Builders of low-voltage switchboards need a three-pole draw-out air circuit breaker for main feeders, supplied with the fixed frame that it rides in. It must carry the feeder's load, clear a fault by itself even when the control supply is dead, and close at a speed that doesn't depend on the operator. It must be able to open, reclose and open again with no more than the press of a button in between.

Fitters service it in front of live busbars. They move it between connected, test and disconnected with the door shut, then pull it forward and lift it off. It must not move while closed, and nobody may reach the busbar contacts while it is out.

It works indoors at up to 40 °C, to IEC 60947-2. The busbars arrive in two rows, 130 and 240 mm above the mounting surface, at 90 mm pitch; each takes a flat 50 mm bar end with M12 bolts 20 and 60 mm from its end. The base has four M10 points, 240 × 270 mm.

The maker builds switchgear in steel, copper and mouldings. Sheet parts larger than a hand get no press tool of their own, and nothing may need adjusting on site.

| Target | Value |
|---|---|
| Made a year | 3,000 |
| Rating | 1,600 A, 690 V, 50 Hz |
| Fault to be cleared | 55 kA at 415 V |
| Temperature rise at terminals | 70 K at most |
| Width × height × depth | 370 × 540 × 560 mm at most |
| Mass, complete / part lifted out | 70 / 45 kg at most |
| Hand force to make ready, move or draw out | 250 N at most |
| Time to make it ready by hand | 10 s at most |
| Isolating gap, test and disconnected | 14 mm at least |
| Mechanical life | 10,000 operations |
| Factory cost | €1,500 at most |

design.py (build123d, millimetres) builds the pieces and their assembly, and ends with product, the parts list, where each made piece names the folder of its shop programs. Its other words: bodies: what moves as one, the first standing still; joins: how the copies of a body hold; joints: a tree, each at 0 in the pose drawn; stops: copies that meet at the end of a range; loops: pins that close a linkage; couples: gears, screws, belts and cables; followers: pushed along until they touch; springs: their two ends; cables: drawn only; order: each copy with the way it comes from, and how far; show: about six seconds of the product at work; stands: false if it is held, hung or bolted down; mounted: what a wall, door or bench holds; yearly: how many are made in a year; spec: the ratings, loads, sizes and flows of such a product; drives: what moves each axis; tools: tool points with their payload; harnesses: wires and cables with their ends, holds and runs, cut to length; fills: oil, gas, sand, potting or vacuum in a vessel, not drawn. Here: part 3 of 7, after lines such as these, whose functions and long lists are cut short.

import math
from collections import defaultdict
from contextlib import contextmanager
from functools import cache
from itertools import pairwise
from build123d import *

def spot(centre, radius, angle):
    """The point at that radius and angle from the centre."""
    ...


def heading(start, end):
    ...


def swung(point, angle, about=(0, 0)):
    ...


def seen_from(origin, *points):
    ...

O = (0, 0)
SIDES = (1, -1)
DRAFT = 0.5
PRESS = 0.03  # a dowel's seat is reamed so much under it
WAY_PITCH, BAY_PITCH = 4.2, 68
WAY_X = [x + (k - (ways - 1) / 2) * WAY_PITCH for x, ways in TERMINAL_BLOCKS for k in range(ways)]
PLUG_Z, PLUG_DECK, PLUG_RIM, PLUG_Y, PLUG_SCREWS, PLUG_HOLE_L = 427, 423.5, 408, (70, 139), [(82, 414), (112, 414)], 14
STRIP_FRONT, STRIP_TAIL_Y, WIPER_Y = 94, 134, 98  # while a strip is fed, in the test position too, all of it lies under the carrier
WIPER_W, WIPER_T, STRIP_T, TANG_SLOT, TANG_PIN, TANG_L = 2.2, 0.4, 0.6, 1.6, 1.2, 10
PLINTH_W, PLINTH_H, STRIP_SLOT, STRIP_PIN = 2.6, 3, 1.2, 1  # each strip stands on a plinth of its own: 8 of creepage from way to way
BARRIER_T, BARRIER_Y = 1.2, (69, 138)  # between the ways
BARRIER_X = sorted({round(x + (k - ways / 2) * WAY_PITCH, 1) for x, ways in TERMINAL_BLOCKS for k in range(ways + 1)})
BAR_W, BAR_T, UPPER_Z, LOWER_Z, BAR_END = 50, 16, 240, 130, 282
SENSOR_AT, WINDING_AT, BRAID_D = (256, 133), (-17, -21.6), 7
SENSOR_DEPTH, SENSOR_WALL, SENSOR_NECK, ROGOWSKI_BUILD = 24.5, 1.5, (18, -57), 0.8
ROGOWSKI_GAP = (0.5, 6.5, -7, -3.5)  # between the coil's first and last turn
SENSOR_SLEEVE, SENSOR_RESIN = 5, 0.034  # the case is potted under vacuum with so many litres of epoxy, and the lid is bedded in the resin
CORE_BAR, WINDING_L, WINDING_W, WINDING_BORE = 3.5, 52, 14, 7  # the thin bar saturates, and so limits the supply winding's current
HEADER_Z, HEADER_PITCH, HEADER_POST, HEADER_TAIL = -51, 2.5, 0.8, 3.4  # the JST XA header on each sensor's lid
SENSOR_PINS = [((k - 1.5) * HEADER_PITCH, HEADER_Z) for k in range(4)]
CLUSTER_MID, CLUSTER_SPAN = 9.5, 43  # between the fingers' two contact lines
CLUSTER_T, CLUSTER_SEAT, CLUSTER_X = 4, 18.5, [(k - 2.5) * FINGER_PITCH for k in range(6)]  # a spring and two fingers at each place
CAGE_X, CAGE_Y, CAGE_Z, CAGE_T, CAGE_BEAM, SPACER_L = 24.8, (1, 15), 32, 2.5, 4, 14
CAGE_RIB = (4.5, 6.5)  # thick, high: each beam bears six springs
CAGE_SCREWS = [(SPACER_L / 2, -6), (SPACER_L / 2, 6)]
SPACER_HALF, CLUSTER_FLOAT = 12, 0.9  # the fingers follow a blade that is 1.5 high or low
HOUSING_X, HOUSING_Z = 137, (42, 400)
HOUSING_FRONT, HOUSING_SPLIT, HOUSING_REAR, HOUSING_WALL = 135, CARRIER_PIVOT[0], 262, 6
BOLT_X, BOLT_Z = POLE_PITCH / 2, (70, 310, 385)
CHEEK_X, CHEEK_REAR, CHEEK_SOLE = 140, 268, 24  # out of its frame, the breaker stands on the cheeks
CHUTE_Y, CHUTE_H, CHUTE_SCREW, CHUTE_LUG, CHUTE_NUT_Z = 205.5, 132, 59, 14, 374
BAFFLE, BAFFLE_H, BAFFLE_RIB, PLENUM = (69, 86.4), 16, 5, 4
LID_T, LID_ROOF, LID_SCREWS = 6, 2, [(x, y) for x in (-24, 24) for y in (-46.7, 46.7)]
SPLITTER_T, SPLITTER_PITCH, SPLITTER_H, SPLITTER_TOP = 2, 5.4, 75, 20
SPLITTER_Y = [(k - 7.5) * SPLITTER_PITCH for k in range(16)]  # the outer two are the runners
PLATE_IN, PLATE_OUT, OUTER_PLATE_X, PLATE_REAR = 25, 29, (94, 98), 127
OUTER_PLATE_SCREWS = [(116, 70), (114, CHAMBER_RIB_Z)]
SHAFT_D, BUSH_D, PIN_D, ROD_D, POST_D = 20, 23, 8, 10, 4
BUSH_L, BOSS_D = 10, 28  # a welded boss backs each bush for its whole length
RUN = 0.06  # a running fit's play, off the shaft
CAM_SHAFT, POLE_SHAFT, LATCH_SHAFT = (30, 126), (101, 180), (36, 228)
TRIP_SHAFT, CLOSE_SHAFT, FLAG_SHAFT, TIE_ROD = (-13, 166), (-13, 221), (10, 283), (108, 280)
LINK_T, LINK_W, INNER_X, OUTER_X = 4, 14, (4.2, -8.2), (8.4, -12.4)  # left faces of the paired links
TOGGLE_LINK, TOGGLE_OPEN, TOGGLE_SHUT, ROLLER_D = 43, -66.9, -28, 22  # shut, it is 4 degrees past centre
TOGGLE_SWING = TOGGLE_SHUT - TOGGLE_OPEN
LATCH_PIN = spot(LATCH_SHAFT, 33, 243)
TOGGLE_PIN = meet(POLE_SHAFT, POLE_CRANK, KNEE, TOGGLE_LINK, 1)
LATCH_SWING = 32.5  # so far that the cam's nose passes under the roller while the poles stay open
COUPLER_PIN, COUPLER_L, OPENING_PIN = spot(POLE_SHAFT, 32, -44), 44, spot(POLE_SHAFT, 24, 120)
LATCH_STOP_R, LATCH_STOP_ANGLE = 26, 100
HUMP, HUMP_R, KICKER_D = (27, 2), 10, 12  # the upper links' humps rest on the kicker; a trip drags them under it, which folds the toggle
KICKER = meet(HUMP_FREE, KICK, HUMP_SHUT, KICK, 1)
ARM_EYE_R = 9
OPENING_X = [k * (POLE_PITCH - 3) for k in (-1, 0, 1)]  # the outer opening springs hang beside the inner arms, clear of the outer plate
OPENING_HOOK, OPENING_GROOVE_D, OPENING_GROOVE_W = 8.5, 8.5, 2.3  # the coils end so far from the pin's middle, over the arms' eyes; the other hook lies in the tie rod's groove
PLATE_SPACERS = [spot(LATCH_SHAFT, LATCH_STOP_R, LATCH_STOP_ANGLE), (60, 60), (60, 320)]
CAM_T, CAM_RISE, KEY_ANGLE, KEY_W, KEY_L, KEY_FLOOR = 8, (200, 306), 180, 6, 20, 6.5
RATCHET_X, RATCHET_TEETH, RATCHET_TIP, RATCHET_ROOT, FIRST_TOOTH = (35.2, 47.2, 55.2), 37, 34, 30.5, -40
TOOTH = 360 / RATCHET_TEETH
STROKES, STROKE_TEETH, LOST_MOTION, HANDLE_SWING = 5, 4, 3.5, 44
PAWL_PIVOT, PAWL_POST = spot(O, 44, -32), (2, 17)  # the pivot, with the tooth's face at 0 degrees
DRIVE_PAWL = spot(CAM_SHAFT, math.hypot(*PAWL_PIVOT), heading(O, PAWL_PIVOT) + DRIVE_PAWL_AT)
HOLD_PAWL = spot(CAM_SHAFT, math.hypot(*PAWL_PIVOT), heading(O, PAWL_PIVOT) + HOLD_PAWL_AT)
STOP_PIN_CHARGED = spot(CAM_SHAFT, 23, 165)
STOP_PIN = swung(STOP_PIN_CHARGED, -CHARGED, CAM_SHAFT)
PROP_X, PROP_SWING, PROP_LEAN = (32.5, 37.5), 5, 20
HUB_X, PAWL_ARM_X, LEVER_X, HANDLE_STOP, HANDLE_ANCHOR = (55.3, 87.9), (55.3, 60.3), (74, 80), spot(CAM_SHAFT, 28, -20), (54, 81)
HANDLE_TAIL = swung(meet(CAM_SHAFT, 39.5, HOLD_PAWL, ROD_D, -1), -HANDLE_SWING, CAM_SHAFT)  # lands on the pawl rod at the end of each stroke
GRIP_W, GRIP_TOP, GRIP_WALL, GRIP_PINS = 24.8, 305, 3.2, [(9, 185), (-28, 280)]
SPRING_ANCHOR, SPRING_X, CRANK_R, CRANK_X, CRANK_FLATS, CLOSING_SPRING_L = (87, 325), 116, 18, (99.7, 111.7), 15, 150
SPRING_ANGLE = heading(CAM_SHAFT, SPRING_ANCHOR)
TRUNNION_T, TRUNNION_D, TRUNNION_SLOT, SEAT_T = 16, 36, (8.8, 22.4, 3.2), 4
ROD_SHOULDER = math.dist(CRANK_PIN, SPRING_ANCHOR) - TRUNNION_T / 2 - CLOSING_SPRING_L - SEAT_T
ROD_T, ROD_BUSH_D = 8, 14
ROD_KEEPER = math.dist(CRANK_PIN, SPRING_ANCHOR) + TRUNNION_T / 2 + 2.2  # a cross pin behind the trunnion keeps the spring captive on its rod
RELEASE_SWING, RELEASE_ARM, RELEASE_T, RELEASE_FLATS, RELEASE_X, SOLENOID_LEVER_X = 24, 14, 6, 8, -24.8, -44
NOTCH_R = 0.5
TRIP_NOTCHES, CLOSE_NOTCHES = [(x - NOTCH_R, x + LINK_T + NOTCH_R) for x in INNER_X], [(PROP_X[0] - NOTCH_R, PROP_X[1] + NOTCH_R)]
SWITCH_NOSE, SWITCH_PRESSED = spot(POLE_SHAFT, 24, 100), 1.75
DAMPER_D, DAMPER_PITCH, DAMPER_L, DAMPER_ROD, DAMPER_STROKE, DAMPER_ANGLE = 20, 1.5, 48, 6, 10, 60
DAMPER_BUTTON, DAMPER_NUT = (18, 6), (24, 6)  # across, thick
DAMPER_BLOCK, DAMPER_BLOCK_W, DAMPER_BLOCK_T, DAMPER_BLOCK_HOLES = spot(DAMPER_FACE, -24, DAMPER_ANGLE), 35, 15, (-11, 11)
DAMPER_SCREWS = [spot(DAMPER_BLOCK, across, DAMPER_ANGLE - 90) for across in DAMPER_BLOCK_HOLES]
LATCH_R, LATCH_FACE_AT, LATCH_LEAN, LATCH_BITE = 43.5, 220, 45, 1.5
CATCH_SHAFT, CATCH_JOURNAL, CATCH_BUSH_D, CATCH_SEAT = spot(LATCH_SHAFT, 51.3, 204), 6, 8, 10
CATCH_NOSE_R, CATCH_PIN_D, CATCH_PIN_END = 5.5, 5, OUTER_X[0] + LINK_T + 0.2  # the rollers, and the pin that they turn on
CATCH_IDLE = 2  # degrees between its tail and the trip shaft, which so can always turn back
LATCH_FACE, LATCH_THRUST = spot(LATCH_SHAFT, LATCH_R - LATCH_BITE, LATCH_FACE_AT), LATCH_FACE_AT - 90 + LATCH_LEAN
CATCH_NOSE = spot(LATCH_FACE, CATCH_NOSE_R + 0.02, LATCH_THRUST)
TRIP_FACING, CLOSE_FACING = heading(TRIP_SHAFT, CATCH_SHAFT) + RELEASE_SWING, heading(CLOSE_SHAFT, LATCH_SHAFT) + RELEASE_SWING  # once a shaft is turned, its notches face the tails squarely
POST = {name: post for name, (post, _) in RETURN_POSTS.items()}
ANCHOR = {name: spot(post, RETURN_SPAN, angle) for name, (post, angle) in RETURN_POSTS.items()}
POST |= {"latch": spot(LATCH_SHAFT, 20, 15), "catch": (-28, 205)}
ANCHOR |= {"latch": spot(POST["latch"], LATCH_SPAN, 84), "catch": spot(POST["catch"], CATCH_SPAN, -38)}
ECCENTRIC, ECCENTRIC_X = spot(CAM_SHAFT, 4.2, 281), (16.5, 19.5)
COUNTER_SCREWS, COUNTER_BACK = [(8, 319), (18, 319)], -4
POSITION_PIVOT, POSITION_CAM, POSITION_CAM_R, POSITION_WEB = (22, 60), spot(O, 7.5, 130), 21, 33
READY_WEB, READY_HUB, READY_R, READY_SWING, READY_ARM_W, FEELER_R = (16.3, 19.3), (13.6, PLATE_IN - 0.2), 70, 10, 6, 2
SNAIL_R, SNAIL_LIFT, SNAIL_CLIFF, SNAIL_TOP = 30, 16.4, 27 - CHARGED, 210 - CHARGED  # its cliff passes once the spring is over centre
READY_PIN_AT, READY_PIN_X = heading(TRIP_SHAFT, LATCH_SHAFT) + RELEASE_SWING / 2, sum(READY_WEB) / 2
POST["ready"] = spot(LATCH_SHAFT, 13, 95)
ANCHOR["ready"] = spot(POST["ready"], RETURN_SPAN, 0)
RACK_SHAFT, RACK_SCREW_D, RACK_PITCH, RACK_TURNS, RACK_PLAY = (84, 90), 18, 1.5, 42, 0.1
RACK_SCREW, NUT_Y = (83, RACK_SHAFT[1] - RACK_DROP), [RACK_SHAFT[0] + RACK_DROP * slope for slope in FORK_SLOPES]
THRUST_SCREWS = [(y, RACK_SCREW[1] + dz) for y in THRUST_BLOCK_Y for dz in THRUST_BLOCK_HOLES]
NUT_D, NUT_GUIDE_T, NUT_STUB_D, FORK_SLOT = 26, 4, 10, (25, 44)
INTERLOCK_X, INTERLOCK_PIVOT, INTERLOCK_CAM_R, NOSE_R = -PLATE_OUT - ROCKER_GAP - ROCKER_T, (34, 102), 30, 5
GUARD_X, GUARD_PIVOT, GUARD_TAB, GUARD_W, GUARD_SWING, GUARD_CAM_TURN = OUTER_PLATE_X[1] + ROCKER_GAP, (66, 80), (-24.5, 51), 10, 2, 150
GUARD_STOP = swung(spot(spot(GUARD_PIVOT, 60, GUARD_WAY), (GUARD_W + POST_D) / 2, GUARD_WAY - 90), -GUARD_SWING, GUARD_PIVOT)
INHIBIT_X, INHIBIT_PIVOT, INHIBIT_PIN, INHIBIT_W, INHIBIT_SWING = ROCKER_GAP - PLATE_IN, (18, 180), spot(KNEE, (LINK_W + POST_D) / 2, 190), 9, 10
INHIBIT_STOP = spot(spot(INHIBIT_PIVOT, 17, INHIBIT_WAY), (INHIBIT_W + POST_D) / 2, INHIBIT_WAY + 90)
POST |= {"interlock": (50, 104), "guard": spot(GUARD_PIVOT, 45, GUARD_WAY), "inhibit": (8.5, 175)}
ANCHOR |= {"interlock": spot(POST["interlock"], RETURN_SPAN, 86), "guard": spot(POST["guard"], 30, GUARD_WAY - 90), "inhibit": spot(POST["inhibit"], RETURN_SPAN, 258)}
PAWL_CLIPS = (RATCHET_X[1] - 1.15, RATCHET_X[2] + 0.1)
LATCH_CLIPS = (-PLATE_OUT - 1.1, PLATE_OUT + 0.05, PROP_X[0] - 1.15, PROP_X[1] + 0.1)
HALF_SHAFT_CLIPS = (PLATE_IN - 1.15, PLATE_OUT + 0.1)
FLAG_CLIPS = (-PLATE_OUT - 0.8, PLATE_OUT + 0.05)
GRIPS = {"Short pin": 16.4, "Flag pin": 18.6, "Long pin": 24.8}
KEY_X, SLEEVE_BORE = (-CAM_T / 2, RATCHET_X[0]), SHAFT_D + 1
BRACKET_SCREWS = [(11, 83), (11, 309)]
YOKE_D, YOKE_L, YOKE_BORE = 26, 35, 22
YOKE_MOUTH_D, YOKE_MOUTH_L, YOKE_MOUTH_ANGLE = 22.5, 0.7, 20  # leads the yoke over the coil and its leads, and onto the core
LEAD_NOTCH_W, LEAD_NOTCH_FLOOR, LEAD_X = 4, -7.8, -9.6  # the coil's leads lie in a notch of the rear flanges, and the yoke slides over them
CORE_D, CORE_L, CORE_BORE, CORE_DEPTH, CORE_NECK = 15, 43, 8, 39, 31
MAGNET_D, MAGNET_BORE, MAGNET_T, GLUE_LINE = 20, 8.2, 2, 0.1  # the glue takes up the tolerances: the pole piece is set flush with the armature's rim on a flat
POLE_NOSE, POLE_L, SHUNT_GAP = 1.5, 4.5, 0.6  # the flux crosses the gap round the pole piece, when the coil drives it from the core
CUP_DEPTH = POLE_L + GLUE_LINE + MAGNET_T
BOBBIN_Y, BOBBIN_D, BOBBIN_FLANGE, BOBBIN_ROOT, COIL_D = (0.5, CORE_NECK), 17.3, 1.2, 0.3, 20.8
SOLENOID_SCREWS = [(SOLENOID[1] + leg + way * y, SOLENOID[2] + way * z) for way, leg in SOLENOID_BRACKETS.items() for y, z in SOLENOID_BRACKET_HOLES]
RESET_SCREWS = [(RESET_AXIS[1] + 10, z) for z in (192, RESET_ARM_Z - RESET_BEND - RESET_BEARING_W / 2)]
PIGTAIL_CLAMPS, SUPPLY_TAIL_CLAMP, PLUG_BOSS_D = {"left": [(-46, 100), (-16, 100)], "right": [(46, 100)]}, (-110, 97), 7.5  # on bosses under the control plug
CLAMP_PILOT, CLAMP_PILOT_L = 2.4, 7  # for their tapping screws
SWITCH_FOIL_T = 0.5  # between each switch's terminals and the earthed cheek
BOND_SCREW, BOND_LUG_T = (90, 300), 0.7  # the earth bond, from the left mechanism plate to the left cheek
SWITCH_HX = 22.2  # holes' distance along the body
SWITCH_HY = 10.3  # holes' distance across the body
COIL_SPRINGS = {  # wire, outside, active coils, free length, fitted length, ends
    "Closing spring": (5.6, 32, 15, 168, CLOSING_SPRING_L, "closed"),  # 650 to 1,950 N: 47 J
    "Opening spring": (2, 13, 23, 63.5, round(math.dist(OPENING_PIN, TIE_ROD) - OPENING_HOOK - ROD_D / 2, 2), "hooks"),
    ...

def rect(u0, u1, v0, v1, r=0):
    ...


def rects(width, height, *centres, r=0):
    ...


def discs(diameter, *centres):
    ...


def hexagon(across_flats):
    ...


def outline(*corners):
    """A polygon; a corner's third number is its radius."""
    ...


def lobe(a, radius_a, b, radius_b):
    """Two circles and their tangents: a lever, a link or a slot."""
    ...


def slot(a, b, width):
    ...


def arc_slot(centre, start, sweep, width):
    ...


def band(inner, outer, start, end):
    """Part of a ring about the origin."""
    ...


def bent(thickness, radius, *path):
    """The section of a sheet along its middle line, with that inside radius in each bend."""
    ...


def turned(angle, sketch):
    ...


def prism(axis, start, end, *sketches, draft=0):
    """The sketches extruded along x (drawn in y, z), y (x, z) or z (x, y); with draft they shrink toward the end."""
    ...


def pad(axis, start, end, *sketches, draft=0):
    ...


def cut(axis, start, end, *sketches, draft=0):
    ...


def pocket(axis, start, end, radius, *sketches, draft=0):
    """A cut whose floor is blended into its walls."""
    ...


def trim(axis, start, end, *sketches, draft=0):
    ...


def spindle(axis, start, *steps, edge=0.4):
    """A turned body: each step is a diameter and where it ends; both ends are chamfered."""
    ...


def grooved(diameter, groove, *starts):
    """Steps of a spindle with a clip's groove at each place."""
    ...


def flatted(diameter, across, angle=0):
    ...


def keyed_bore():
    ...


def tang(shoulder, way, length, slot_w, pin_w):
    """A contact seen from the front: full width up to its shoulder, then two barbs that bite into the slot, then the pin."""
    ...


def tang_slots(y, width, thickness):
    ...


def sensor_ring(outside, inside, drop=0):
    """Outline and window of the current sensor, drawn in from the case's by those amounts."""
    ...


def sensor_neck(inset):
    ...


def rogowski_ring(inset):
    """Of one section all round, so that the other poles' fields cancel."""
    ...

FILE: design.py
@cache
def make_sensor_lid():
    (rim, window), face = sensor_ring(0, 0), -SENSOR_DEPTH - SENSOR_WALL
    with BuildPart() as lid:
        pad("y", -SENSOR_DEPTH, face, rim + sensor_neck(0) - window)
        pad("y", -SENSOR_DEPTH, SENSOR_SLEEVE - SENSOR_DEPTH, sensor_ring(0, 2.7)[1], draft=DRAFT)  # laps the case's tube round the bar
        cut("y", SENSOR_SLEEVE - SENSOR_DEPTH, -SENSOR_DEPTH, sensor_ring(0, 1.7)[1], draft=DRAFT)
        pad("y", -SENSOR_DEPTH, 2 - SENSOR_DEPTH, rects(14.7, 4, (0, HEADER_Z + 8), r=0.8), rect(-28, 28, 22.2, 23.4), draft=1)  # locate it in the case
        cut("y", -SENSOR_DEPTH, face, discs(HEADER_POST + 0.1, *SENSOR_PINS), draft=DRAFT)
    return lid.part


@cache
def make_rogowski_former():
    back, front = -SENSOR_WALL - ROGOWSKI_BUILD, ROGOWSKI_BUILD - 10
    with BuildPart() as former:
        for end in (back, front):
            pad("y", (back + front) / 2, end, rogowski_ring(ROGOWSKI_BUILD), draft=DRAFT)
        pocket("y", front, back - 2, 0.8, rogowski_ring(ROGOWSKI_BUILD + 2), draft=1)
    return former.part


@cache
def make_rogowski_coil():
    with BuildPart() as coil:
        pad("y", -SENSOR_WALL, -10, rogowski_ring(0))
        cut("y", -SENSOR_WALL - ROGOWSKI_BUILD, ROGOWSKI_BUILD - 10, rogowski_ring(ROGOWSKI_BUILD))
        cut("z", -23, -20, rect(*ROGOWSKI_GAP))
    return coil.part


@cache
def make_sensor_core():
    rim, window = sensor_ring(3.4, 3.4, 3.2)
    with BuildPart() as core:  # a U, which the bar closes
        pad("y", -10, WINDING_AT[0] - CORE_BAR / 2, (rim - window - Pos(0, -10) * window) & rect(-40, 40, WINDING_AT[1] + CORE_BAR / 2, 30))
    return core.part


@cache
def make_core_bar():
    with BuildPart() as core:
        pad("x", -34.5, 34.5, rects(CORE_BAR, CORE_BAR, WINDING_AT))
    return core.part


def supply_bobbin_bore(side):
    return prism("x", side * (WINDING_L / 2 + 1), 0, rects(CORE_BAR + 0.55, CORE_BAR + 0.55, WINDING_AT), draft=DRAFT)


@cache
def make_supply_bobbin():
    with BuildPart() as bobbin:
        pad("x", -WINDING_L / 2, WINDING_L / 2, discs(WINDING_BORE, WINDING_AT))
        for side in SIDES:
            pad("x", side * WINDING_L / 2, side * (WINDING_L / 2 + 1), discs(WINDING_W, WINDING_AT))
            add(supply_bobbin_bore(side), mode=Mode.SUBTRACT)
    return bobbin.part


@cache
def make_supply_winding():
    with BuildPart() as winding:
        pad("x", -WINDING_L / 2, WINDING_L / 2, discs(WINDING_W, WINDING_AT) - discs(WINDING_BORE, WINDING_AT))
    return winding.part


def chute_lugs():
    return [rect(-8, 8, s * 46, s * (CHUTE_SCREW + 7), 3) for s in SIDES]


def chute_screws():
    return discs(6.8, *[(0, s * CHUTE_SCREW) for s in SIDES])


@cache
def make_chute_body():
    with BuildPart() as body:  # z = 0 at its rim
        pad("z", 0, -CHUTE_H, rects(76.6, 100, O, r=3), draft=DRAFT)
        pad("z", 0, -CHUTE_LUG, *chute_lugs(), draft=1)
        cut("z", 0, -CHUTE_H, rects(63, 87, O), draft=DRAFT)
        cut("z", 0, -SPLITTER_TOP, rects(69.7, 87, O), draft=DRAFT)
        cut("z", -SPLITTER_TOP, -SPLITTER_TOP - SPLITTER_H, rects(69.2, 3.5, *[(0, y) for y in SPLITTER_Y]), draft=DRAFT)
        cut("z", 0, -CHUTE_LUG, chute_screws(), draft=DRAFT)
        cut("z", 0, -9, discs(2.5, *LID_SCREWS), draft=DRAFT)
    return body.part


@cache
def make_splitter():
    low = -SPLITTER_H
    with BuildPart() as splitter:  # the notch is off centre, and every other plate is turned round
        pad("y", -SPLITTER_T / 2, SPLITTER_T / 2, outline((-33.8, 0, 1), (-33.8, low, 1), (-24, low, 1), (1, low + 24, 2), (1, low + 36, 1.5), (5, low + 36, 1.5), (5, low + 24, 2), (24, low, 1), (33.8, low, 1), (33.8, 0, 1)))
    return splitter.part


@cache
def make_arc_runner():
    with BuildPart() as runner:
        pad("y", -SPLITTER_T / 2, SPLITTER_T / 2, rect(-33.8, 33.8, -SPLITTER_H, 0, 1))
        pad("x", -25, 25, bent(SPLITTER_T, SPLITTER_T, (0, 1 - SPLITTER_H), (0, -5 - SPLITTER_H), (8, -14 - SPLITTER_H)))
    return runner.part


def baffle_slots(upper):
    """Each row opens into its neighbours in the other, so that the gas turns twice."""
    start, end = (BAFFLE_H, PLENUM + BAFFLE_RIB) if upper else (PLENUM, BAFFLE_H - BAFFLE_RIB)
    return prism("z", start, end, rects(58 + 2 * upper, SPLITTER_PITCH + 2 * upper, *[(0, y + SPLITTER_PITCH / 2) for y in SPLITTER_Y[1 - upper : -1 : 2]]), draft=1)


@cache
def make_chute_baffle():
    with BuildPart() as baffle:  # z = 0 on the splitters
        pad("z", BAFFLE_H, 0, rects(*BAFFLE, O, r=1), draft=DRAFT)
        cut("z", 0, PLENUM, rects(61, 80, O, r=2), draft=1)  # every gap between the splitters vents into it
        add(baffle_slots(False), mode=Mode.SUBTRACT)
        add(baffle_slots(True), mode=Mode.SUBTRACT)
    return baffle.part


@cache
def make_chute_lid():
    with BuildPart() as lid:
        pad("z", 0, LID_T, rects(76.6, 100, O, r=3), *chute_lugs(), draft=1)
        pad("z", 0, BAFFLE_H - SPLITTER_TOP, rects(*BAFFLE, O, r=1), draft=1)
        cut("z", BAFFLE_H - SPLITTER_TOP, LID_ROOF, rects(61, 79, O, r=3), draft=1)  # cooling chamber
        cut("z", LID_T, LID_ROOF, rects(50, 5, *[(0, (k - 2.5) * 11) for k in range(6)], r=2), draft=1)
        cut("z", LID_T, 0, discs(3.4, *LID_SCREWS), chute_screws(), draft=1)
    return lid.part

@cache
def make_cluster_finger():
    contact, nose, seat, back = CLUSTER_SPAN / 2, 6, COIL_SPRINGS["Cluster spring"][1] / 2 + 0.25, CLUSTER_SEAT + 2.5
    half = [(contact, 10.5), (contact + nose, BAR_T / 2 + nose), (contact + nose, back, 3), (seat, back, 1), (seat, CLUSTER_SEAT, 0.3)]  # the spring sits midway between the contacts
    rear, front = ([(CLUSTER_MID + s * p[0], *p[1:]) for p in half] for s in SIDES)
    notch = [(-0.4, 10.5, 1), (-0.4, SPACER_HALF + CLUSTER_FLOAT, 0.5), (SPACER_L + 0.4, SPACER_HALF + CLUSTER_FLOAT, 0.5), (SPACER_L + 0.4, 10.5, 1)]
    with BuildPart() as finger:  # y = 0 at the bar's end, z = 0 in its middle
        pad("x", -CLUSTER_T / 2, CLUSTER_T / 2, outline(*notch, *rear, *front[::-1]) + discs(2 * nose, *[(CLUSTER_MID + s * contact, BAR_T / 2 + nose) for s in SIDES]))
    return finger.part


@cache
def make_cluster_cage():
    (front, rear), (thick, high), seat, x, z = CAGE_Y, CAGE_RIB, COIL_SPRINGS["Cluster spring"][1] + 0.3, CAGE_X + CAGE_T, CAGE_Z + CAGE_BEAM
    taper = (CLUSTER_MID - front) * math.tan(math.radians(DRAFT))
    with BuildPart() as room:  # the cage is pushed on over the springs, until each stands in its scallop
        pad("y", front, rear, rects(2 * CAGE_X + 0.25, 2 * (CAGE_Z + taper), O, r=0.6), draft=DRAFT)
        trim("z", -z, z, rect(-x, x, 0, CLUSTER_MID + 2) + discs(seat, *[(dx, CLUSTER_MID) for dx in CLUSTER_X]))
    with BuildPart() as cage:
        pad("y", front, rear, rects(2 * x, 2 * z, O, r=3), draft=DRAFT)
        pad("y", front, front + thick, *[outline((4 - x, s * (z - 1)), (-12, s * (z + high), 6), (12, s * (z + high), 6), (x - 4, s * (z - 1))) for s in SIDES], draft=2)
        cut("y", front, rear, rects(2 * CAGE_X + 0.25, 2 * (CAGE_Z - 1.5), O, r=0.8), draft=DRAFT)
        add(room.part, mode=Mode.SUBTRACT)
        cut("x", 0, 30, discs(4.5, *CAGE_SCREWS))
    return cage.part


@cache
def make_cluster_spacer():
    with BuildPart() as spacer:
        pad("x", -CAGE_X, CAGE_X, rect(0, SPACER_L, -SPACER_HALF, SPACER_HALF))
        cut("y", 0, SPACER_L, discs(5.5, O))
        cut("x", CAGE_X, CAGE_X - 8, discs(4, *CAGE_SCREWS))
        cut("x", CAGE_X, CAGE_X - 11, discs(3.3, *CAGE_SCREWS))
    return spacer.part


@cache
def make_control_plug():
    (front, rear), rim, top = PLUG_Y, PLUG_RIM, PLUG_DECK - PLINTH_H
    roof, clamps = top - 3, [*PIGTAIL_CLAMPS["left"], *PIGTAIL_CLAMPS["right"], SUPPLY_TAIL_CLAMP]
    with BuildPart() as bosses:
        pad("z", roof, rim, rects(15, 46, *[(s * (HOUSING_X - 9), 97) for s in SIDES]), draft=1)
        trim("x", -HOUSING_X, HOUSING_X, *[lobe(screw, 4.5, (screw[0], top), 4.7) for screw in PLUG_SCREWS])
    with BuildPart() as plug:
        pad("z", rim, top, rect(-HOUSING_X, HOUSING_X, front, rear, 2), draft=DRAFT)
        pad("z", top, PLUG_DECK, *[rect(x - PLINTH_W / 2, x + PLINTH_W / 2, STRIP_FRONT - 10.5, rear - 0.3) for x in WAY_X], draft=DRAFT)
        cut("z", rim, roof, rect(3 - HOUSING_X, HOUSING_X - 3, front + 3, rear - 11, 1), rect(1.6 - HOUSING_X, HOUSING_X - 1.6, rear - 11.5, rear - 2.5, 1), draft=DRAFT)
        add(bosses.part)
        pad("z", roof, rim + 2, *[rect(k * BAY_PITCH - 1, k * BAY_PITCH + 1, front + 2, rear - 12) for k in (-1, 0, 1)], draft=1)
        pad("z", roof, roof - 5, *[rects(BARRIER_T, 7, (x, STRIP_TAIL_Y)) for x in BARRIER_X[1:-1]], draft=DRAFT)  # between the solder tails
        pad("z", roof, rim, discs(PLUG_BOSS_D, *clamps), draft=1)  # for the clips that keep a pull off the solder
        cut("z", rim, roof, discs(CLAMP_PILOT, *clamps), draft=DRAFT)
        for start, end in ((STRIP_FRONT - 10, STRIP_FRONT - 1), (STRIP_FRONT + 1, STRIP_TAIL_Y - 1), (STRIP_TAIL_Y + 1, rear - 0.5)):  # ridges, which run between the carrier's barriers
            pad("z", PLUG_DECK, PLUG_Z, rects(WIPER_W, end - start, *[(x, (start + end) / 2) for x in WAY_X], r=0.9 * (start > STRIP_TAIL_Y)), draft=DRAFT)
        cut("z", PLUG_DECK, roof, tang_slots(STRIP_TAIL_Y, STRIP_SLOT, STRIP_T))
        cut("z", PLUG_DECK, PLUG_DECK - 1.5, tang_slots(STRIP_FRONT, STRIP_SLOT, STRIP_T))
        for side in SIDES:
            cut("x", side * HOUSING_X, side * (HOUSING_X - PLUG_HOLE_L), discs(4.1, *PLUG_SCREWS), draft=DRAFT)
    return plug.part


@cache
def make_contact_strip():
    middle = PLUG_Z + STRIP_T / 2
    with BuildPart() as strip:  # a staple over its ridge, long enough to stay mated in the test position
        pad("x", -WIPER_W / 2, WIPER_W / 2, bent(STRIP_T, STRIP_T, (STRIP_FRONT, PLUG_DECK - 1.2), (STRIP_FRONT, middle), (STRIP_TAIL_Y, middle), (STRIP_TAIL_Y, PLUG_DECK - TANG_L)))
        trim("y", *PLUG_Y, tang(PLUG_DECK, -1, TANG_L, STRIP_SLOT, STRIP_PIN))
    return strip.part


# ---------------------------------------------------------------- mechanism


def tapped_ends(start, end, thread, core, depth):
    for face, way in ((start, 1), (end, -1)):
        cut("x", face, face + way * depth, discs(thread, O))
        cut("x", face, face + way * (depth + 3), discs(core, O))


def mechanism_plate(side, *own_holes):
    faces, middle = (side * PLATE_IN, side * PLATE_OUT), side * (PLATE_IN + PLATE_OUT) / 2
    with BuildPart() as plate:
        pad("x", *faces, outline((2, 50, 6), (PLATE_REAR, 50), (PLATE_REAR, 330), (-2, 330, 6), (-2, 258, 6), (-23, 236, 6), (-23, 152, 6), (2, 122, 6)))
        for z in BOLT_Z[:2]:
            pad("z", z - 20, z + 20, bent(4, 4, (middle, PLATE_REAR - 2), (middle, HOUSING_FRONT - 2), (side * 58, HOUSING_FRONT - 2)))
        cut("y", PLATE_REAR, HOUSING_FRONT, discs(6.6, *[(side * BOLT_X, z) for z in BOLT_Z[:2]]))
        cut("x", *faces, slot(POLE_SHAFT, (140, POLE_SHAFT[1]), SHAFT_D + 0.4) + rect(113, 140, 151.4, 186, 3), discs(13, TOGGLE_PIN, OPENING_PIN))  # ways in for the pole shaft and its pins
        cut("x", *faces, discs(BUSH_D, CAM_SHAFT), discs(SHAFT_D + 1, RACK_SHAFT), discs(ROD_D, LATCH_SHAFT, TRIP_SHAFT, CLOSE_SHAFT), discs(ROD_D + 0.2, TIE_ROD), discs(PIN_D, FLAG_SHAFT, KICKER))
        cut("x", *faces, discs(CATCH_BUSH_D, CATCH_SHAFT), discs(5.2, *PLATE_SPACERS), discs(6.2, *DAMPER_SCREWS), *own_holes)
    return plate.part


@cache
def make_left_mechanism_plate():
    stops = [slot(POST[name], swung(POST[name], -RELEASE_SWING, shaft), POST_D + 0.7) for name, shaft in (("trip", TRIP_SHAFT), ("close", CLOSE_SHAFT))]
    posts = discs(POST_D, INHIBIT_STOP, *[ANCHOR[name] for name in ("trip", "close", "latch", "catch", "interlock", "inhibit")])
    return mechanism_plate(-1, *stops, posts, discs(5, INTERLOCK_PIVOT, INHIBIT_PIVOT, BOND_SCREW), discs(4, *BRACKET_SCREWS, *RESET_SCREWS), discs(3.4, *SOLENOID_SCREWS))


@cache
def make_right_mechanism_plate():
    stop = slot(POST["prop"], swung(POST["prop"], -PROP_SWING, LATCH_SHAFT), POST_D + 0.2)
    return mechanism_plate(1, stop, discs(POST_D, ANCHOR["prop"], ANCHOR["hold pawl"], ANCHOR["ready"]), discs(5.2, HOLD_PAWL), discs(PIN_D, POSITION_PIVOT), discs(3, *COUNTER_SCREWS))


def nut_slot():
    """Guides a stub of the racking nut, and ends its travel."""
    return slot(*[(y, RACK_SCREW[1]) for y in NUT_Y], NUT_STUB_D + 0.2)


@cache
def make_outer_plate():
    middle = sum(OUTER_PLATE_X) / 2
    notch = [(PLATE_REAR, 142, 3), (90, 142, 8), (72, 155, 8), (65, 187, 8), (78, 214, 8), (PLATE_REAR, 214, 3)]  # for the right pole's arms
    with BuildPart() as plate:
        pad("x", *OUTER_PLATE_X, outline((-22, 45.5, 3), (PLATE_REAR, 45.5, 3), *notch, (PLATE_REAR, 345, 6), (62, 345, 8), (18, 220, 20), (2, 150, 20), (2, 102, 6), (-22, 83, 4)))
        for _, z in OUTER_PLATE_SCREWS:
            pad("z", z - 15, z + 15, bent(4, 4, (middle, PLATE_REAR - 2), (middle, HOUSING_FRONT - 2), (126, HOUSING_FRONT - 2)))
        cut("y", PLATE_REAR, HOUSING_FRONT, discs(7.5, *OUTER_PLATE_SCREWS))  # the cam shaft lines the plate up before it is screwed down
        cut("x", *OUTER_PLATE_X, discs(BUSH_D, CAM_SHAFT), discs(SHAFT_D + 1, RACK_SHAFT), discs(12, SPRING_ANCHOR), discs(ROD_D + 0.2, TIE_ROD), discs(POST_D, HANDLE_ANCHOR, ANCHOR["guard"], GUARD_STOP), discs(5, GUARD_PIVOT))
        cut("x", *OUTER_PLATE_X, discs(5.2, HOLD_PAWL, *THRUST_SCREWS))
        cut("x", *OUTER_PLATE_X, arc_slot(CAM_SHAFT, HANDLE_STOP, HANDLE_SWING + 1, PIN_D + 0.2), nut_slot())
    return plate.part


@cache
def make_plate_spacer():
    with BuildPart() as spacer:
        spindle("x", -PLATE_IN, (ROD_D, PLATE_IN))
        tapped_ends(-PLATE_IN, PLATE_IN, 5, 4.2, 10)
    return spacer.part


@cache
def make_kicker():
    with BuildPart() as kicker:  # its spigots sit in the plates
        spindle("x", -PLATE_OUT, (PIN_D - PRESS, -PLATE_IN), (KICKER_D, PLATE_IN), (PIN_D - PRESS, PLATE_OUT))
    return kicker.part


def boss(plate):
    with BuildPart() as ring:  # z = 0 on the plate
        pad("z", 0, BUSH_L - plate, discs(BOSS_D, O) - discs(BUSH_D, O))
    return ring.part


@cache
def make_plate_boss():
    return boss(PLATE_OUT - PLATE_IN)


@cache
def make_cheek_boss():
    return boss(CHEEK_X - HOUSING_X)


@cache
def make_damper_block():
    holes = [(y, 0) for y in DAMPER_BLOCK_HOLES]
    with BuildPart() as block:  # also spaces the plates
        pad("x", -PLATE_IN, PLATE_IN, rects(DAMPER_BLOCK_W, DAMPER_BLOCK_T, O))
        cut("z", -DAMPER_BLOCK_T / 2, DAMPER_BLOCK_T / 2, discs(DAMPER_D, O))
        for side in SIDES:
            cut("x", side * PLATE_IN, side * (PLATE_IN - 10), discs(6, *holes))
            cut("x", side * PLATE_IN, side * (PLATE_IN - 13), discs(5, *holes))
    return block.part


@cache
def make_damper_case():
    with BuildPart() as case:  # z = 0 at its face
        spindle("z", -DAMPER_L, (DAMPER_D, 0), edge=0.8)
        cut("z", 0, -2 * DAMPER_STROKE - 1, discs(DAMPER_ROD, O))
    return case.part


@cache
def make_damper_rod():
    with BuildPart() as rod:
        spindle("z", -2 * DAMPER_STROKE, (DAMPER_ROD - RUN, 0), DAMPER_BUTTON)
    return rod.part


@cache
def make_damper_nut():
    across, thick = DAMPER_NUT
    with BuildPart() as nut:
        pad("z", 0, thick, hexagon(across) - discs(DAMPER_D, O))
    return nut.part


@cache
def make_tie_rod():
    with BuildPart() as rod:  # from cheek to cheek; the opening springs hang in its grooves
        spindle("x", -HOUSING_X, *[step for x in OPENING_X for step in ((ROD_D, x - OPENING_GROOVE_W / 2), (OPENING_GROOVE_D, x + OPENING_GROOVE_W / 2))], (ROD_D, HOUSING_X))
        tapped_ends(-HOUSING_X, HOUSING_X, 5, 4.2, 11)
    return rod.part


@cache
def make_pawl_rod():
    with BuildPart() as rod:
        spindle("x", PLATE_OUT, *grooved(ROD_D - RUN, 8, *PAWL_CLIPS), (ROD_D - RUN, OUTER_PLATE_X[0]))
        tapped_ends(PLATE_OUT, OUTER_PLATE_X[0], 5, 4.2, 10)
    return rod.part


@cache
def make_latch_shaft():
    with BuildPart() as shaft:
        spindle("x", -33, *grooved(ROD_D - RUN, 8, *LATCH_CLIPS), (ROD_D - RUN, 41))
    return shaft.part


@cache
def make_flag_shaft():
    with BuildPart() as shaft:
        spindle("x", -32, *grooved(PIN_D - RUN, 6, *FLAG_CLIPS), (PIN_D - RUN, 32))
    return shaft.part


def clevis_pin(grip):
    with BuildPart() as pin:  # x = 0 under the head
        spindle("x", -2, (12, 0), *grooved(PIN_D - RUN, 7, grip + 0.1), (PIN_D - RUN, grip + 2.6))
    return pin.part


@cache
def make_short_pin():
    return clevis_pin(GRIPS["Short pin"])


@cache
def make_flag_pin():
    return clevis_pin(GRIPS["Flag pin"])


@cache
def make_long_pin():
    return clevis_pin(GRIPS["Long pin"])


@cache
def make_key():
    with BuildPart() as key:  # DIN 6885 A, as it lies in the shaft
        pad("y", KEY_FLOOR, KEY_FLOOR + KEY_W, slot((KEY_W / 2, 0), (KEY_L - KEY_W / 2, 0), KEY_W))
    return key.part


@cache
def make_cam_shaft():
    with BuildPart() as shaft:
        spindle("x", -39, (SHAFT_D - RUN, -36.4), (19, -35.1), (SHAFT_D - RUN, CRANK_X[1] - 0.2))  # groove DIN 471
        cut("x", *CRANK_X, discs(30, O) - flatted(SHAFT_D + 2, CRANK_FLATS, SPRING_ANGLE))
        with Locations(*[Location((x, 0, 0), (KEY_ANGLE, 0, 0)) for x in KEY_X]):
            add(make_key(), mode=Mode.SUBTRACT)
        with Locations(Location((sum(CRANK_X) / 2, 0, 0), (SPRING_ANGLE, 0, 0))):
            Cylinder(2, 30, mode=Mode.SUBTRACT)
    return shaft.part


def cam_lift(share):
    return (1 - math.cos(math.pi * share**1.2)) / 2


def cam_track(share):
    """The roller's centre, seen from the cam, after that share of the closing stroke."""
    knee = spot(LATCH_PIN, TOGGLE_LINK, TOGGLE_OPEN - 0.3 + (TOGGLE_SWING + 0.1) * cam_lift(share))
    return swung(*seen_from(CAM_SHAFT, knee), -CAM_RISE[0] - (CAM_RISE[1] - CAM_RISE[0]) * share)


@cache
def make_closing_cam():
    shares = [k / 24 for k in range(25)]
    flank = [spot(cam_track(s), ROLLER_D / 2, heading(cam_track(max(s - 0.001, 0)), cam_track(min(s + 0.001, 1))) - 90) for s in shares]
    base, nose = math.hypot(*flank[0]), heading(O, flank[-1])
    with BuildPart() as cam:
        with BuildSketch(Plane.YZ) as profile:
            with BuildLine():
                Spline(*flank)
                drop = Polyline(flank[-1], spot(O, math.hypot(*flank[-1]) - 2, nose - 5), spot(O, base, nose - 14))
                ThreePointArc(drop @ 1, spot(O, base, nose - 130), flank[0])
            make_face()
            fillet(profile.vertices().sort_by_distance(drop @ 1)[0], 4)
        extrude(amount=CAM_T / 2, both=True)
        cut("x", -CAM_T, CAM_T, keyed_bore())
    return cam.part


@cache
def make_cam_sleeve():
    with BuildPart() as sleeve:
        spindle("x", 1.7 - PLATE_IN, (25, -CAM_T / 2))
        cut("x", -PLATE_IN, 0, discs(SLEEVE_BORE, O))
    return sleeve.part


@cache
def make_eccentric():
    (centre,) = seen_from(CAM_SHAFT, ECCENTRIC)
    with BuildSketch() as snail:
        with BuildLine():
            rim = CenterArc(O, SNAIL_R, SNAIL_CLIFF, SNAIL_TOP - SNAIL_CLIFF)
            ramp = CenterArc(spot(O, SNAIL_LIFT / 2, SNAIL_TOP), SNAIL_R - SNAIL_LIFT / 2, SNAIL_TOP, 190)
            Line(ramp @ 1, rim @ 0)
        make_face()
        fillet(snail.vertices().sort_by_distance(ramp @ 1)[0], 1)
    with BuildPart() as eccentric:
        pad("x", ECCENTRIC_X[0], CAM_T / 2, discs(26, O), draft=DRAFT)
        pad("x", *ECCENTRIC_X, snail.sketch)
        fillet(eccentric.edges().filter_by(GeomType.CIRCLE).filter_by(lambda edge: edge.is_closed).sort_by(Axis.X)[-1], 0.5)
        pad("x", ECCENTRIC_X[1], PLATE_IN - 1.7, discs(33, centre), draft=DRAFT)
        cut("x", CAM_T / 2, PLATE_IN, discs(SHAFT_D + 0.36, O), draft=DRAFT)
        cut("x", CAM_T / 2, ECCENTRIC_X[0], turned(KEY_ANGLE, rect(0, 15, -3.12, 3.12)), draft=DRAFT)
        cut("x", PLATE_IN - 1.7, ECCENTRIC_X[1], discs(29, centre) & turned(heading(O, centre), band(11.8, 22, -102, 102)), draft=1)
    return eccentric.part


@cache
def make_ratchet_wheel():
    hub, start, end = RATCHET_X
    gap = range(RATCHET_TEETH - STROKE_TEETH * STROKES, RATCHET_TEETH - STROKE_TEETH * (STROKES - 1))  # no teeth where a sixth stroke would bite: the handle idles at full charge
    with BuildPart() as wheel:
        pad("x", hub, start, discs(32, O))
        pad("x", start, end, discs(2 * RATCHET_TIP, O))
        faces = [FIRST_TOOTH + k * TOOTH for k in range(RATCHET_TEETH) if k not in gap]
        cut("x", start, end, *[outline((*spot(O, RATCHET_ROOT, a), 0.3), spot(O, RATCHET_TIP + 2, a), spot(O, RATCHET_TIP + 0.3, a - TOOTH + 0.3)) for a in faces])
        cut("x", hub, end, keyed_bore(), discs(PIN_D - PRESS, *seen_from(CAM_SHAFT, STOP_PIN)))
    return wheel.part


@cache
def make_pawl():
    nose = seen_from(PAWL_PIVOT, (RATCHET_ROOT + 0.7, -0.8), (40, -0.8, 2), (44, -5, 4), (45, -23), (33, -20), (35, -7))
    with BuildPart() as pawl:
        pad("x", 0, 8, outline(*nose) + discs(17, O))
        cut("x", 0, 8, discs(ROD_D, O), discs(POST_D, PAWL_POST))
    return pawl.part


def pawl_stud(spun):
    head, high = 11, 2
    tail = [(PIN_D, PAWL_ARM_X[1]), (head, PAWL_ARM_X[1] + high)] if spun else [(PIN_D, PAWL_ARM_X[1] + round(high * (head / PIN_D) ** 2, 1))]
    with BuildPart() as stud:
        spindle("x", RATCHET_X[1] - 2.2, (14, RATCHET_X[1] - 0.2), (ROD_D - RUN, PAWL_ARM_X[0]), *tail)
    return stud.part


@cache
def make_pawl_stud():
    return pawl_stud(spun=True)


@cache
def make_handle_hub():
    with BuildPart() as hub:
        spindle("x", HUB_X[0], (28, HUB_X[1]))
        cut("x", *HUB_X, discs(SHAFT_D, O))
    return hub.part


@cache
def make_pawl_arm():
    pivot, anchor = seen_from(CAM_SHAFT, DRIVE_PAWL, ANCHOR["drive pawl"])
    with BuildPart() as arm:
        pad("x", *PAWL_ARM_X, lobe(O, 19, pivot, 8.5) + lobe(O, 19, anchor, 6))
        cut("x", *PAWL_ARM_X, discs(28, O), discs(PIN_D, pivot), discs(POST_D, anchor))
    return arm.part


@cache
def make_handle_lever():
    stop, tail, low, high, knee = seen_from(CAM_SHAFT, HANDLE_STOP, HANDLE_TAIL, *GRIP_PINS, (0, 222))
    with BuildPart() as lever:
        pad("x", *LEVER_X, lobe(O, 18.5, low, 8.5) + lobe(low, 8.5, knee, 7.5) + lobe(knee, 7.5, high, 6) + lobe(O, 18.5, stop, 8) + lobe(O, 18.5, tail, ROD_D / 2))
        cut("x", *LEVER_X, discs(28, O), discs(PIN_D - PRESS, stop), discs(4, low, high))
    return lever.part


@cache
def make_spring_crank():
    pin = spot(O, -CRANK_R, SPRING_ANGLE)
    with BuildPart() as crank:
        pad("x", *CRANK_X, lobe(O, 17, pin, 12))
        cut("x", *CRANK_X, flatted(SHAFT_D, CRANK_FLATS, SPRING_ANGLE), discs(10, pin))
        with Locations(Location((sum(CRANK_X) / 2, 0, 0), (SPRING_ANGLE, 0, 0))):
            Cylinder(2, 40, mode=Mode.SUBTRACT)
    return crank.part


@cache
def make_crank_pin():
    with BuildPart() as pin:
        spindle("x", CRANK_X[0], (10.03, CRANK_X[1]), (12 - RUN, SPRING_X + 4.3), (17, SPRING_X + 7))
    return pin.part


@cache
def make_spring_rod():
    half = [(4, 9), (ROD_SHOULDER - 16, 9), (ROD_SHOULDER - 8, 14), (ROD_SHOULDER, 14, 1), (ROD_SHOULDER, 8), (ROD_KEEPER + 8, 8, 3)]
    with BuildPart() as rod:  # along y from its eye
        pad("x", -ROD_T / 2, ROD_T / 2, outline(*half, *[(p[0], -p[1], *p[2:]) for p in half[::-1]]) + discs(26, O))
        cut("x", -ROD_T / 2, ROD_T / 2, discs(ROD_BUSH_D, O), discs(4, (ROD_KEEPER, 0)))
    return rod.part


@cache
def make_spring_seat():
    with BuildPart() as seat:
        pad("y", 0, SEAT_T, discs(32, O) - rects(TRUNNION_SLOT[0], 16.2, O))
    return seat.part


@cache
def make_spring_trunnion():
    start, end = OUTER_PLATE_X[1] + 0.2 - SPRING_X, HOUSING_X - 0.2 - SPRING_X
    with BuildPart() as trunnion:
        spindle("x", start - 4.2, (12 - RUN, start), (TRUNNION_D, end), (12 - RUN, end + 3.2))
        trim("x", -30, 30, rects(TRUNNION_T, 40, O))
        cut("y", -TRUNNION_T, TRUNNION_T, rects(*TRUNNION_SLOT[:2], O, r=TRUNNION_SLOT[2]))
    return trunnion.part


@cache
def make_toggle_link():
    with BuildPart() as link:
        pad("x", 0, LINK_T, slot(O, (TOGGLE_LINK, 0), LINK_W))
        cut("x", 0, LINK_T, discs(PIN_D, O, (TOGGLE_LINK, 0)))
    return link.part


@cache
def make_upper_link():
    knee = (TOGGLE_LINK, 0)
    with BuildPart() as link:
        pad("x", 0, LINK_T, slot(O, knee, LINK_W) + (discs(2 * HUMP_R, HUMP) & rect(0, TOGGLE_LINK, 0, 2 * HUMP_R)))
        fillet(link.edges().filter_by(Axis.X).filter_by(lambda edge: abs(edge.center().Y - HUMP[0]) < HUMP_R), 3)
        cut("x", 0, LINK_T, discs(PIN_D, O, knee))
    return link.part


@cache
def make_roller():
    with BuildPart() as roller:
        spindle("x", -CAM_T / 2, (ROLLER_D, CAM_T / 2))
        cut("x", -CAM_T, CAM_T, discs(PIN_D, O))
    return roller.part


def latch_tail(shaft, *root):
    """The finger that rests on a half-shaft, seen from the latch shaft."""
    reach, face = math.dist(LATCH_SHAFT, shaft), ROD_D / 2
    return turned(heading(LATCH_SHAFT, shaft), outline((reach - 16, face), (reach - 0.6, face), (reach - 2.6, face + 8, 2), *root))


@cache
def make_trip_latch():
    pin, post, face = seen_from(LATCH_SHAFT, LATCH_PIN, POST["latch"], LATCH_FACE)
    horn = spot(O, LATCH_STOP_R + 1, LATCH_STOP_ANGLE - math.degrees(math.asin((ROD_D / 2 + 4.05) / LATCH_STOP_R)))
    rim = [spot(O, LATCH_R + 10, LATCH_FACE_AT + share * LATCH_SWING) for share in (0.6, 1.05)]  # the catch rides on it until the latch is home again
    sector = outline(spot(O, 12, LATCH_FACE_AT - 90), (*spot(face, -9, LATCH_THRUST + 90), 6), spot(face, 6, LATCH_THRUST + 90), *rim, O) & discs(2 * LATCH_R, O)
    with BuildPart() as latch:
        pad("x", 0, LINK_T, lobe(O, 14, pin, 10) + sector + lobe(O, 10, post, 5) + slot(O, horn, 8))
        cut("x", 0, LINK_T, discs(16, O), discs(PIN_D, pin), discs(POST_D, post))
    return latch.part


@cache
def make_trip_catch():
    nose, post = seen_from(CATCH_SHAFT, CATCH_NOSE, POST["catch"])
    reach, face = math.dist(CATCH_SHAFT, TRIP_SHAFT), ROD_D / 2
    tail = outline((0, -5), (reach - 12, face, 10), (reach + 1, face), (reach + 1, face + 8), (0, 6)) & discs(2 * math.hypot(reach - 0.6, face), O)
    with BuildPart() as catch:
        pad("x", 0, LINK_T, turned(heading(CATCH_SHAFT, TRIP_SHAFT) + CATCH_IDLE, tail) + discs(15, O) + lobe(O, 6, nose, CATCH_NOSE_R - 0.5) + lobe(O, 6, post, 4.5))
        cut("x", 0, LINK_T, discs(CATCH_SEAT, O), discs(CATCH_PIN_D, nose), discs(POST_D, post))
    return catch.part


@cache
def make_catch_roller():
    with BuildPart() as roller:
        spindle("x", 0, (2 * CATCH_NOSE_R, LINK_T), edge=0.2)
        cut("x", 0, LINK_T, discs(CATCH_PIN_D, O))
    return roller.part


@cache
def make_catch_pin():
    with BuildPart() as pin:
        spindle("x", -CATCH_PIN_END - 1.5, (8, -CATCH_PIN_END), *grooved(CATCH_PIN_D - RUN, 4, CATCH_PIN_END), (CATCH_PIN_D - RUN, CATCH_PIN_END + 2.2))
    return pin.part


@cache
def make_catch_shaft():
    end, seat, journal, body, tight = PLATE_IN - 0.2, INNER_X[0], CATCH_JOURNAL - RUN, CATCH_SEAT - 0.1, CATCH_SEAT + 0.02
    with BuildPart() as shaft:
        spindle("x", -PLATE_OUT, (journal, -end), (body, -seat - LINK_T), (tight, -seat), (12, seat), (tight, seat + LINK_T), (body, end), (journal, PLATE_OUT))
        for side in SIDES:  # a taper leads each catch plate on to its seat
            root, start = side * (seat + LINK_T), side * (seat + LINK_T + 1)
            revolve(outline((root, 0), (root, tight / 2), (start, body / 2), (start, 0)), Axis.X)
    return shaft.part


@cache
def make_latch_hub():
    end, seat = PLATE_IN - 0.2, OUTER_X[0]
    with BuildPart() as hub:
        spindle("x", -end, (15, -seat - LINK_T), (16.03, -seat), (20, seat), (16.03, seat + LINK_T), (15, READY_HUB[0] - 0.2))
        cut("x", -end, end, discs(ROD_D, O))
    return hub.part

@cache
def make_closing_prop():
    reach = math.dist(LATCH_SHAFT, STOP_PIN_CHARGED) + PIN_D / 2
    touch = spot((reach - PIN_D / 2, 0), PIN_D / 2, -PROP_LEAN)
    face = [(touch[0] + (v - touch[1]) * math.tan(math.radians(PROP_LEAN)), v) for v in (-6, 2.3)]  # leans beyond the angle of friction, so the pin throws it off
    hook = outline((0, 9), (45, 5), (reach - 24, -6, 10), *face, (reach + 5, 2.3, 1), (reach + 10, -8, 4), (reach + 4, -16, 4), (reach - 28, -16, 10), (0, -9))
    with BuildPart() as prop:
        pad("x", *PROP_X, turned(heading(LATCH_SHAFT, STOP_PIN_CHARGED), hook) + latch_tail(CLOSE_SHAFT, (8, 22), (0, -8)) + discs(22, O))
        cut("x", *PROP_X, discs(ROD_D, O), discs(POST_D, *seen_from(LATCH_SHAFT, POST["prop"])))
    return prop.part


def half_shaft(start, angle, notches):
    with BuildPart() as shaft:
        spindle("x", start, *grooved(ROD_D - RUN, 8, *HALF_SHAFT_CLIPS), (ROD_D - RUN, max(notches[0][1] + 2.5, 33)))
        cut("x", start, RELEASE_X + RELEASE_T, discs(14, O) - flatted(12, RELEASE_FLATS + PRESS))
        with Locations(Rot(angle, 0, 0)):
            cut("z", -8, 8, *[rect(*notch, 0, 8, NOTCH_R) for notch in notches])
    return shaft.part


@cache
def make_trip_shaft():
    with BuildPart() as shaft:
        add(half_shaft(SOLENOID_LEVER_X, TRIP_FACING, TRIP_NOTCHES))
        with Locations(Location((READY_PIN_X, 0, 0), (READY_PIN_AT - 90, 0, 0))):
            Cylinder(POST_D / 2, 2 * ROD_D, mode=Mode.SUBTRACT)
    return shaft.part


@cache
def make_close_shaft():
    return half_shaft(-PLATE_OUT - 1, CLOSE_FACING, CLOSE_NOTCHES)


def release_bore():
    return flatted(ROD_D - RUN - PRESS, RELEASE_FLATS)


@cache
def make_release_lever():
    with BuildPart() as lever:
        pad("x", 0, RELEASE_T, lobe(O, 8, (RELEASE_ARM, 0), 4.5) + lobe((3, 0), 3, (-3, RELEASE_ARM), 4))
        cut("x", 0, RELEASE_T, release_bore(), discs(POST_D, (RELEASE_ARM, 0)))
    return lever.part


@cache
def make_pole_shaft():
    with BuildPart() as shaft:
        spindle("x", -146, (SHAFT_D - RUN, 146), edge=1)
    return shaft.part


@cache
def make_pole_arm():
    coupler, toggle, spring = seen_from(POLE_SHAFT, COUPLER_PIN, TOGGLE_PIN, OPENING_PIN)
    with BuildPart() as arm:
        pad("x", 0, LINK_T, lobe(O, 17, coupler, ARM_EYE_R) + lobe(O, 17, toggle, ARM_EYE_R) + slot(O, spring, 16))
        cut("x", 0, LINK_T, discs(SHAFT_D, O), discs(PIN_D, coupler, toggle, spring))
    return arm.part


@cache
def make_switch_cam():
    with BuildPart() as cam:
        pad("x", 0, 6, lobe(O, 15, *seen_from(POLE_SHAFT, SWITCH_NOSE), 8) - discs(SHAFT_D, O))
    return cam.part


@cache
def make_switch_foil():
    with BuildPart() as foil:  # reaches under the tabs and their receptacles
        pad("z", 0, SWITCH_FOIL_T, outline((-16, 10, 2), (29, 10, 2), (29, -8, 2), (-2, -24, 2), (-16, -24, 2)))
        cut("z", 0, SWITCH_FOIL_T, discs(3.2, *[(s * SWITCH_HX / 2, -s * SWITCH_HY / 2) for s in SIDES]))
    return foil.part


@cache
def make_solenoid_yoke():
    with BuildPart() as yoke:
        spindle("y", 0, (YOKE_D, YOKE_L), edge=0.2)
        cut("y", 0, YOKE_L, discs(YOKE_BORE, O))
        cut("y", YOKE_L, YOKE_L - YOKE_MOUTH_L, discs(YOKE_MOUTH_D, O), draft=YOKE_MOUTH_ANGLE)
    return yoke.part


@cache
def make_solenoid_core():
    with BuildPart() as core:  # its flange is pressed into the yoke with both pole faces on a flat
        spindle("y", 0, (CORE_D, CORE_NECK), (YOKE_BORE + PRESS, YOKE_L), (CORE_D, CORE_L), edge=0.2)
        cut("y", 0, CORE_DEPTH, discs(CORE_BORE, O))
        cut("y", CORE_DEPTH, CORE_L, discs(5, O))
        cut("y", CORE_NECK, YOKE_L, rect(-YOKE_D, LEAD_NOTCH_FLOOR, -LEAD_NOTCH_W / 2, LEAD_NOTCH_W / 2))
    return core.part


@cache
def make_holding_magnet():
    with BuildPart() as magnet:  # N42SH, 1.28 T at least, magnetised along its axis
        spindle("y", -CUP_DEPTH, (MAGNET_D, MAGNET_T - CUP_DEPTH), edge=0.2)
        cut("y", -CUP_DEPTH, 0, discs(MAGNET_BORE, O))
    return magnet.part


@cache
def make_pole_piece():
    with BuildPart() as pole:
        spindle("y", -POLE_L, (YOKE_BORE - 2 * SHUNT_GAP, -POLE_NOSE), (CORE_D, 0), edge=0.2)
        cut("y", -POLE_L, 0, discs(CORE_BORE, O))
    return pole.part


@cache
def make_solenoid_bobbin():
    front, rear = BOBBIN_Y
    with BuildPart() as bobbin:
        spindle("y", front, (COIL_D, front + BOBBIN_FLANGE), (BOBBIN_D, rear - BOBBIN_FLANGE), (COIL_D, rear), edge=0.2)
        fillet(bobbin.edges().filter_by(GeomType.CIRCLE).group_by(SortBy.RADIUS)[0], BOBBIN_ROOT)
        cut("y", front, rear, discs(CORE_D + 0.65, O), draft=DRAFT)
        cut("x", -YOKE_BORE / 2, -BOBBIN_D / 2 - BOBBIN_ROOT - 0.05, rects(4 * BOBBIN_FLANGE, LEAD_NOTCH_W, (rear, 0)), draft=3)
    return bobbin.part


@cache
def make_solenoid_coil():
    with BuildPart() as coil:
        pad("y", BOBBIN_Y[0] + BOBBIN_FLANGE, BOBBIN_Y[1] - BOBBIN_FLANGE, discs(COIL_D, O) - discs(BOBBIN_D, O))
        fillet(coil.edges().filter_by(GeomType.CIRCLE).group_by(SortBy.RADIUS)[0], BOBBIN_ROOT)
    return coil.part
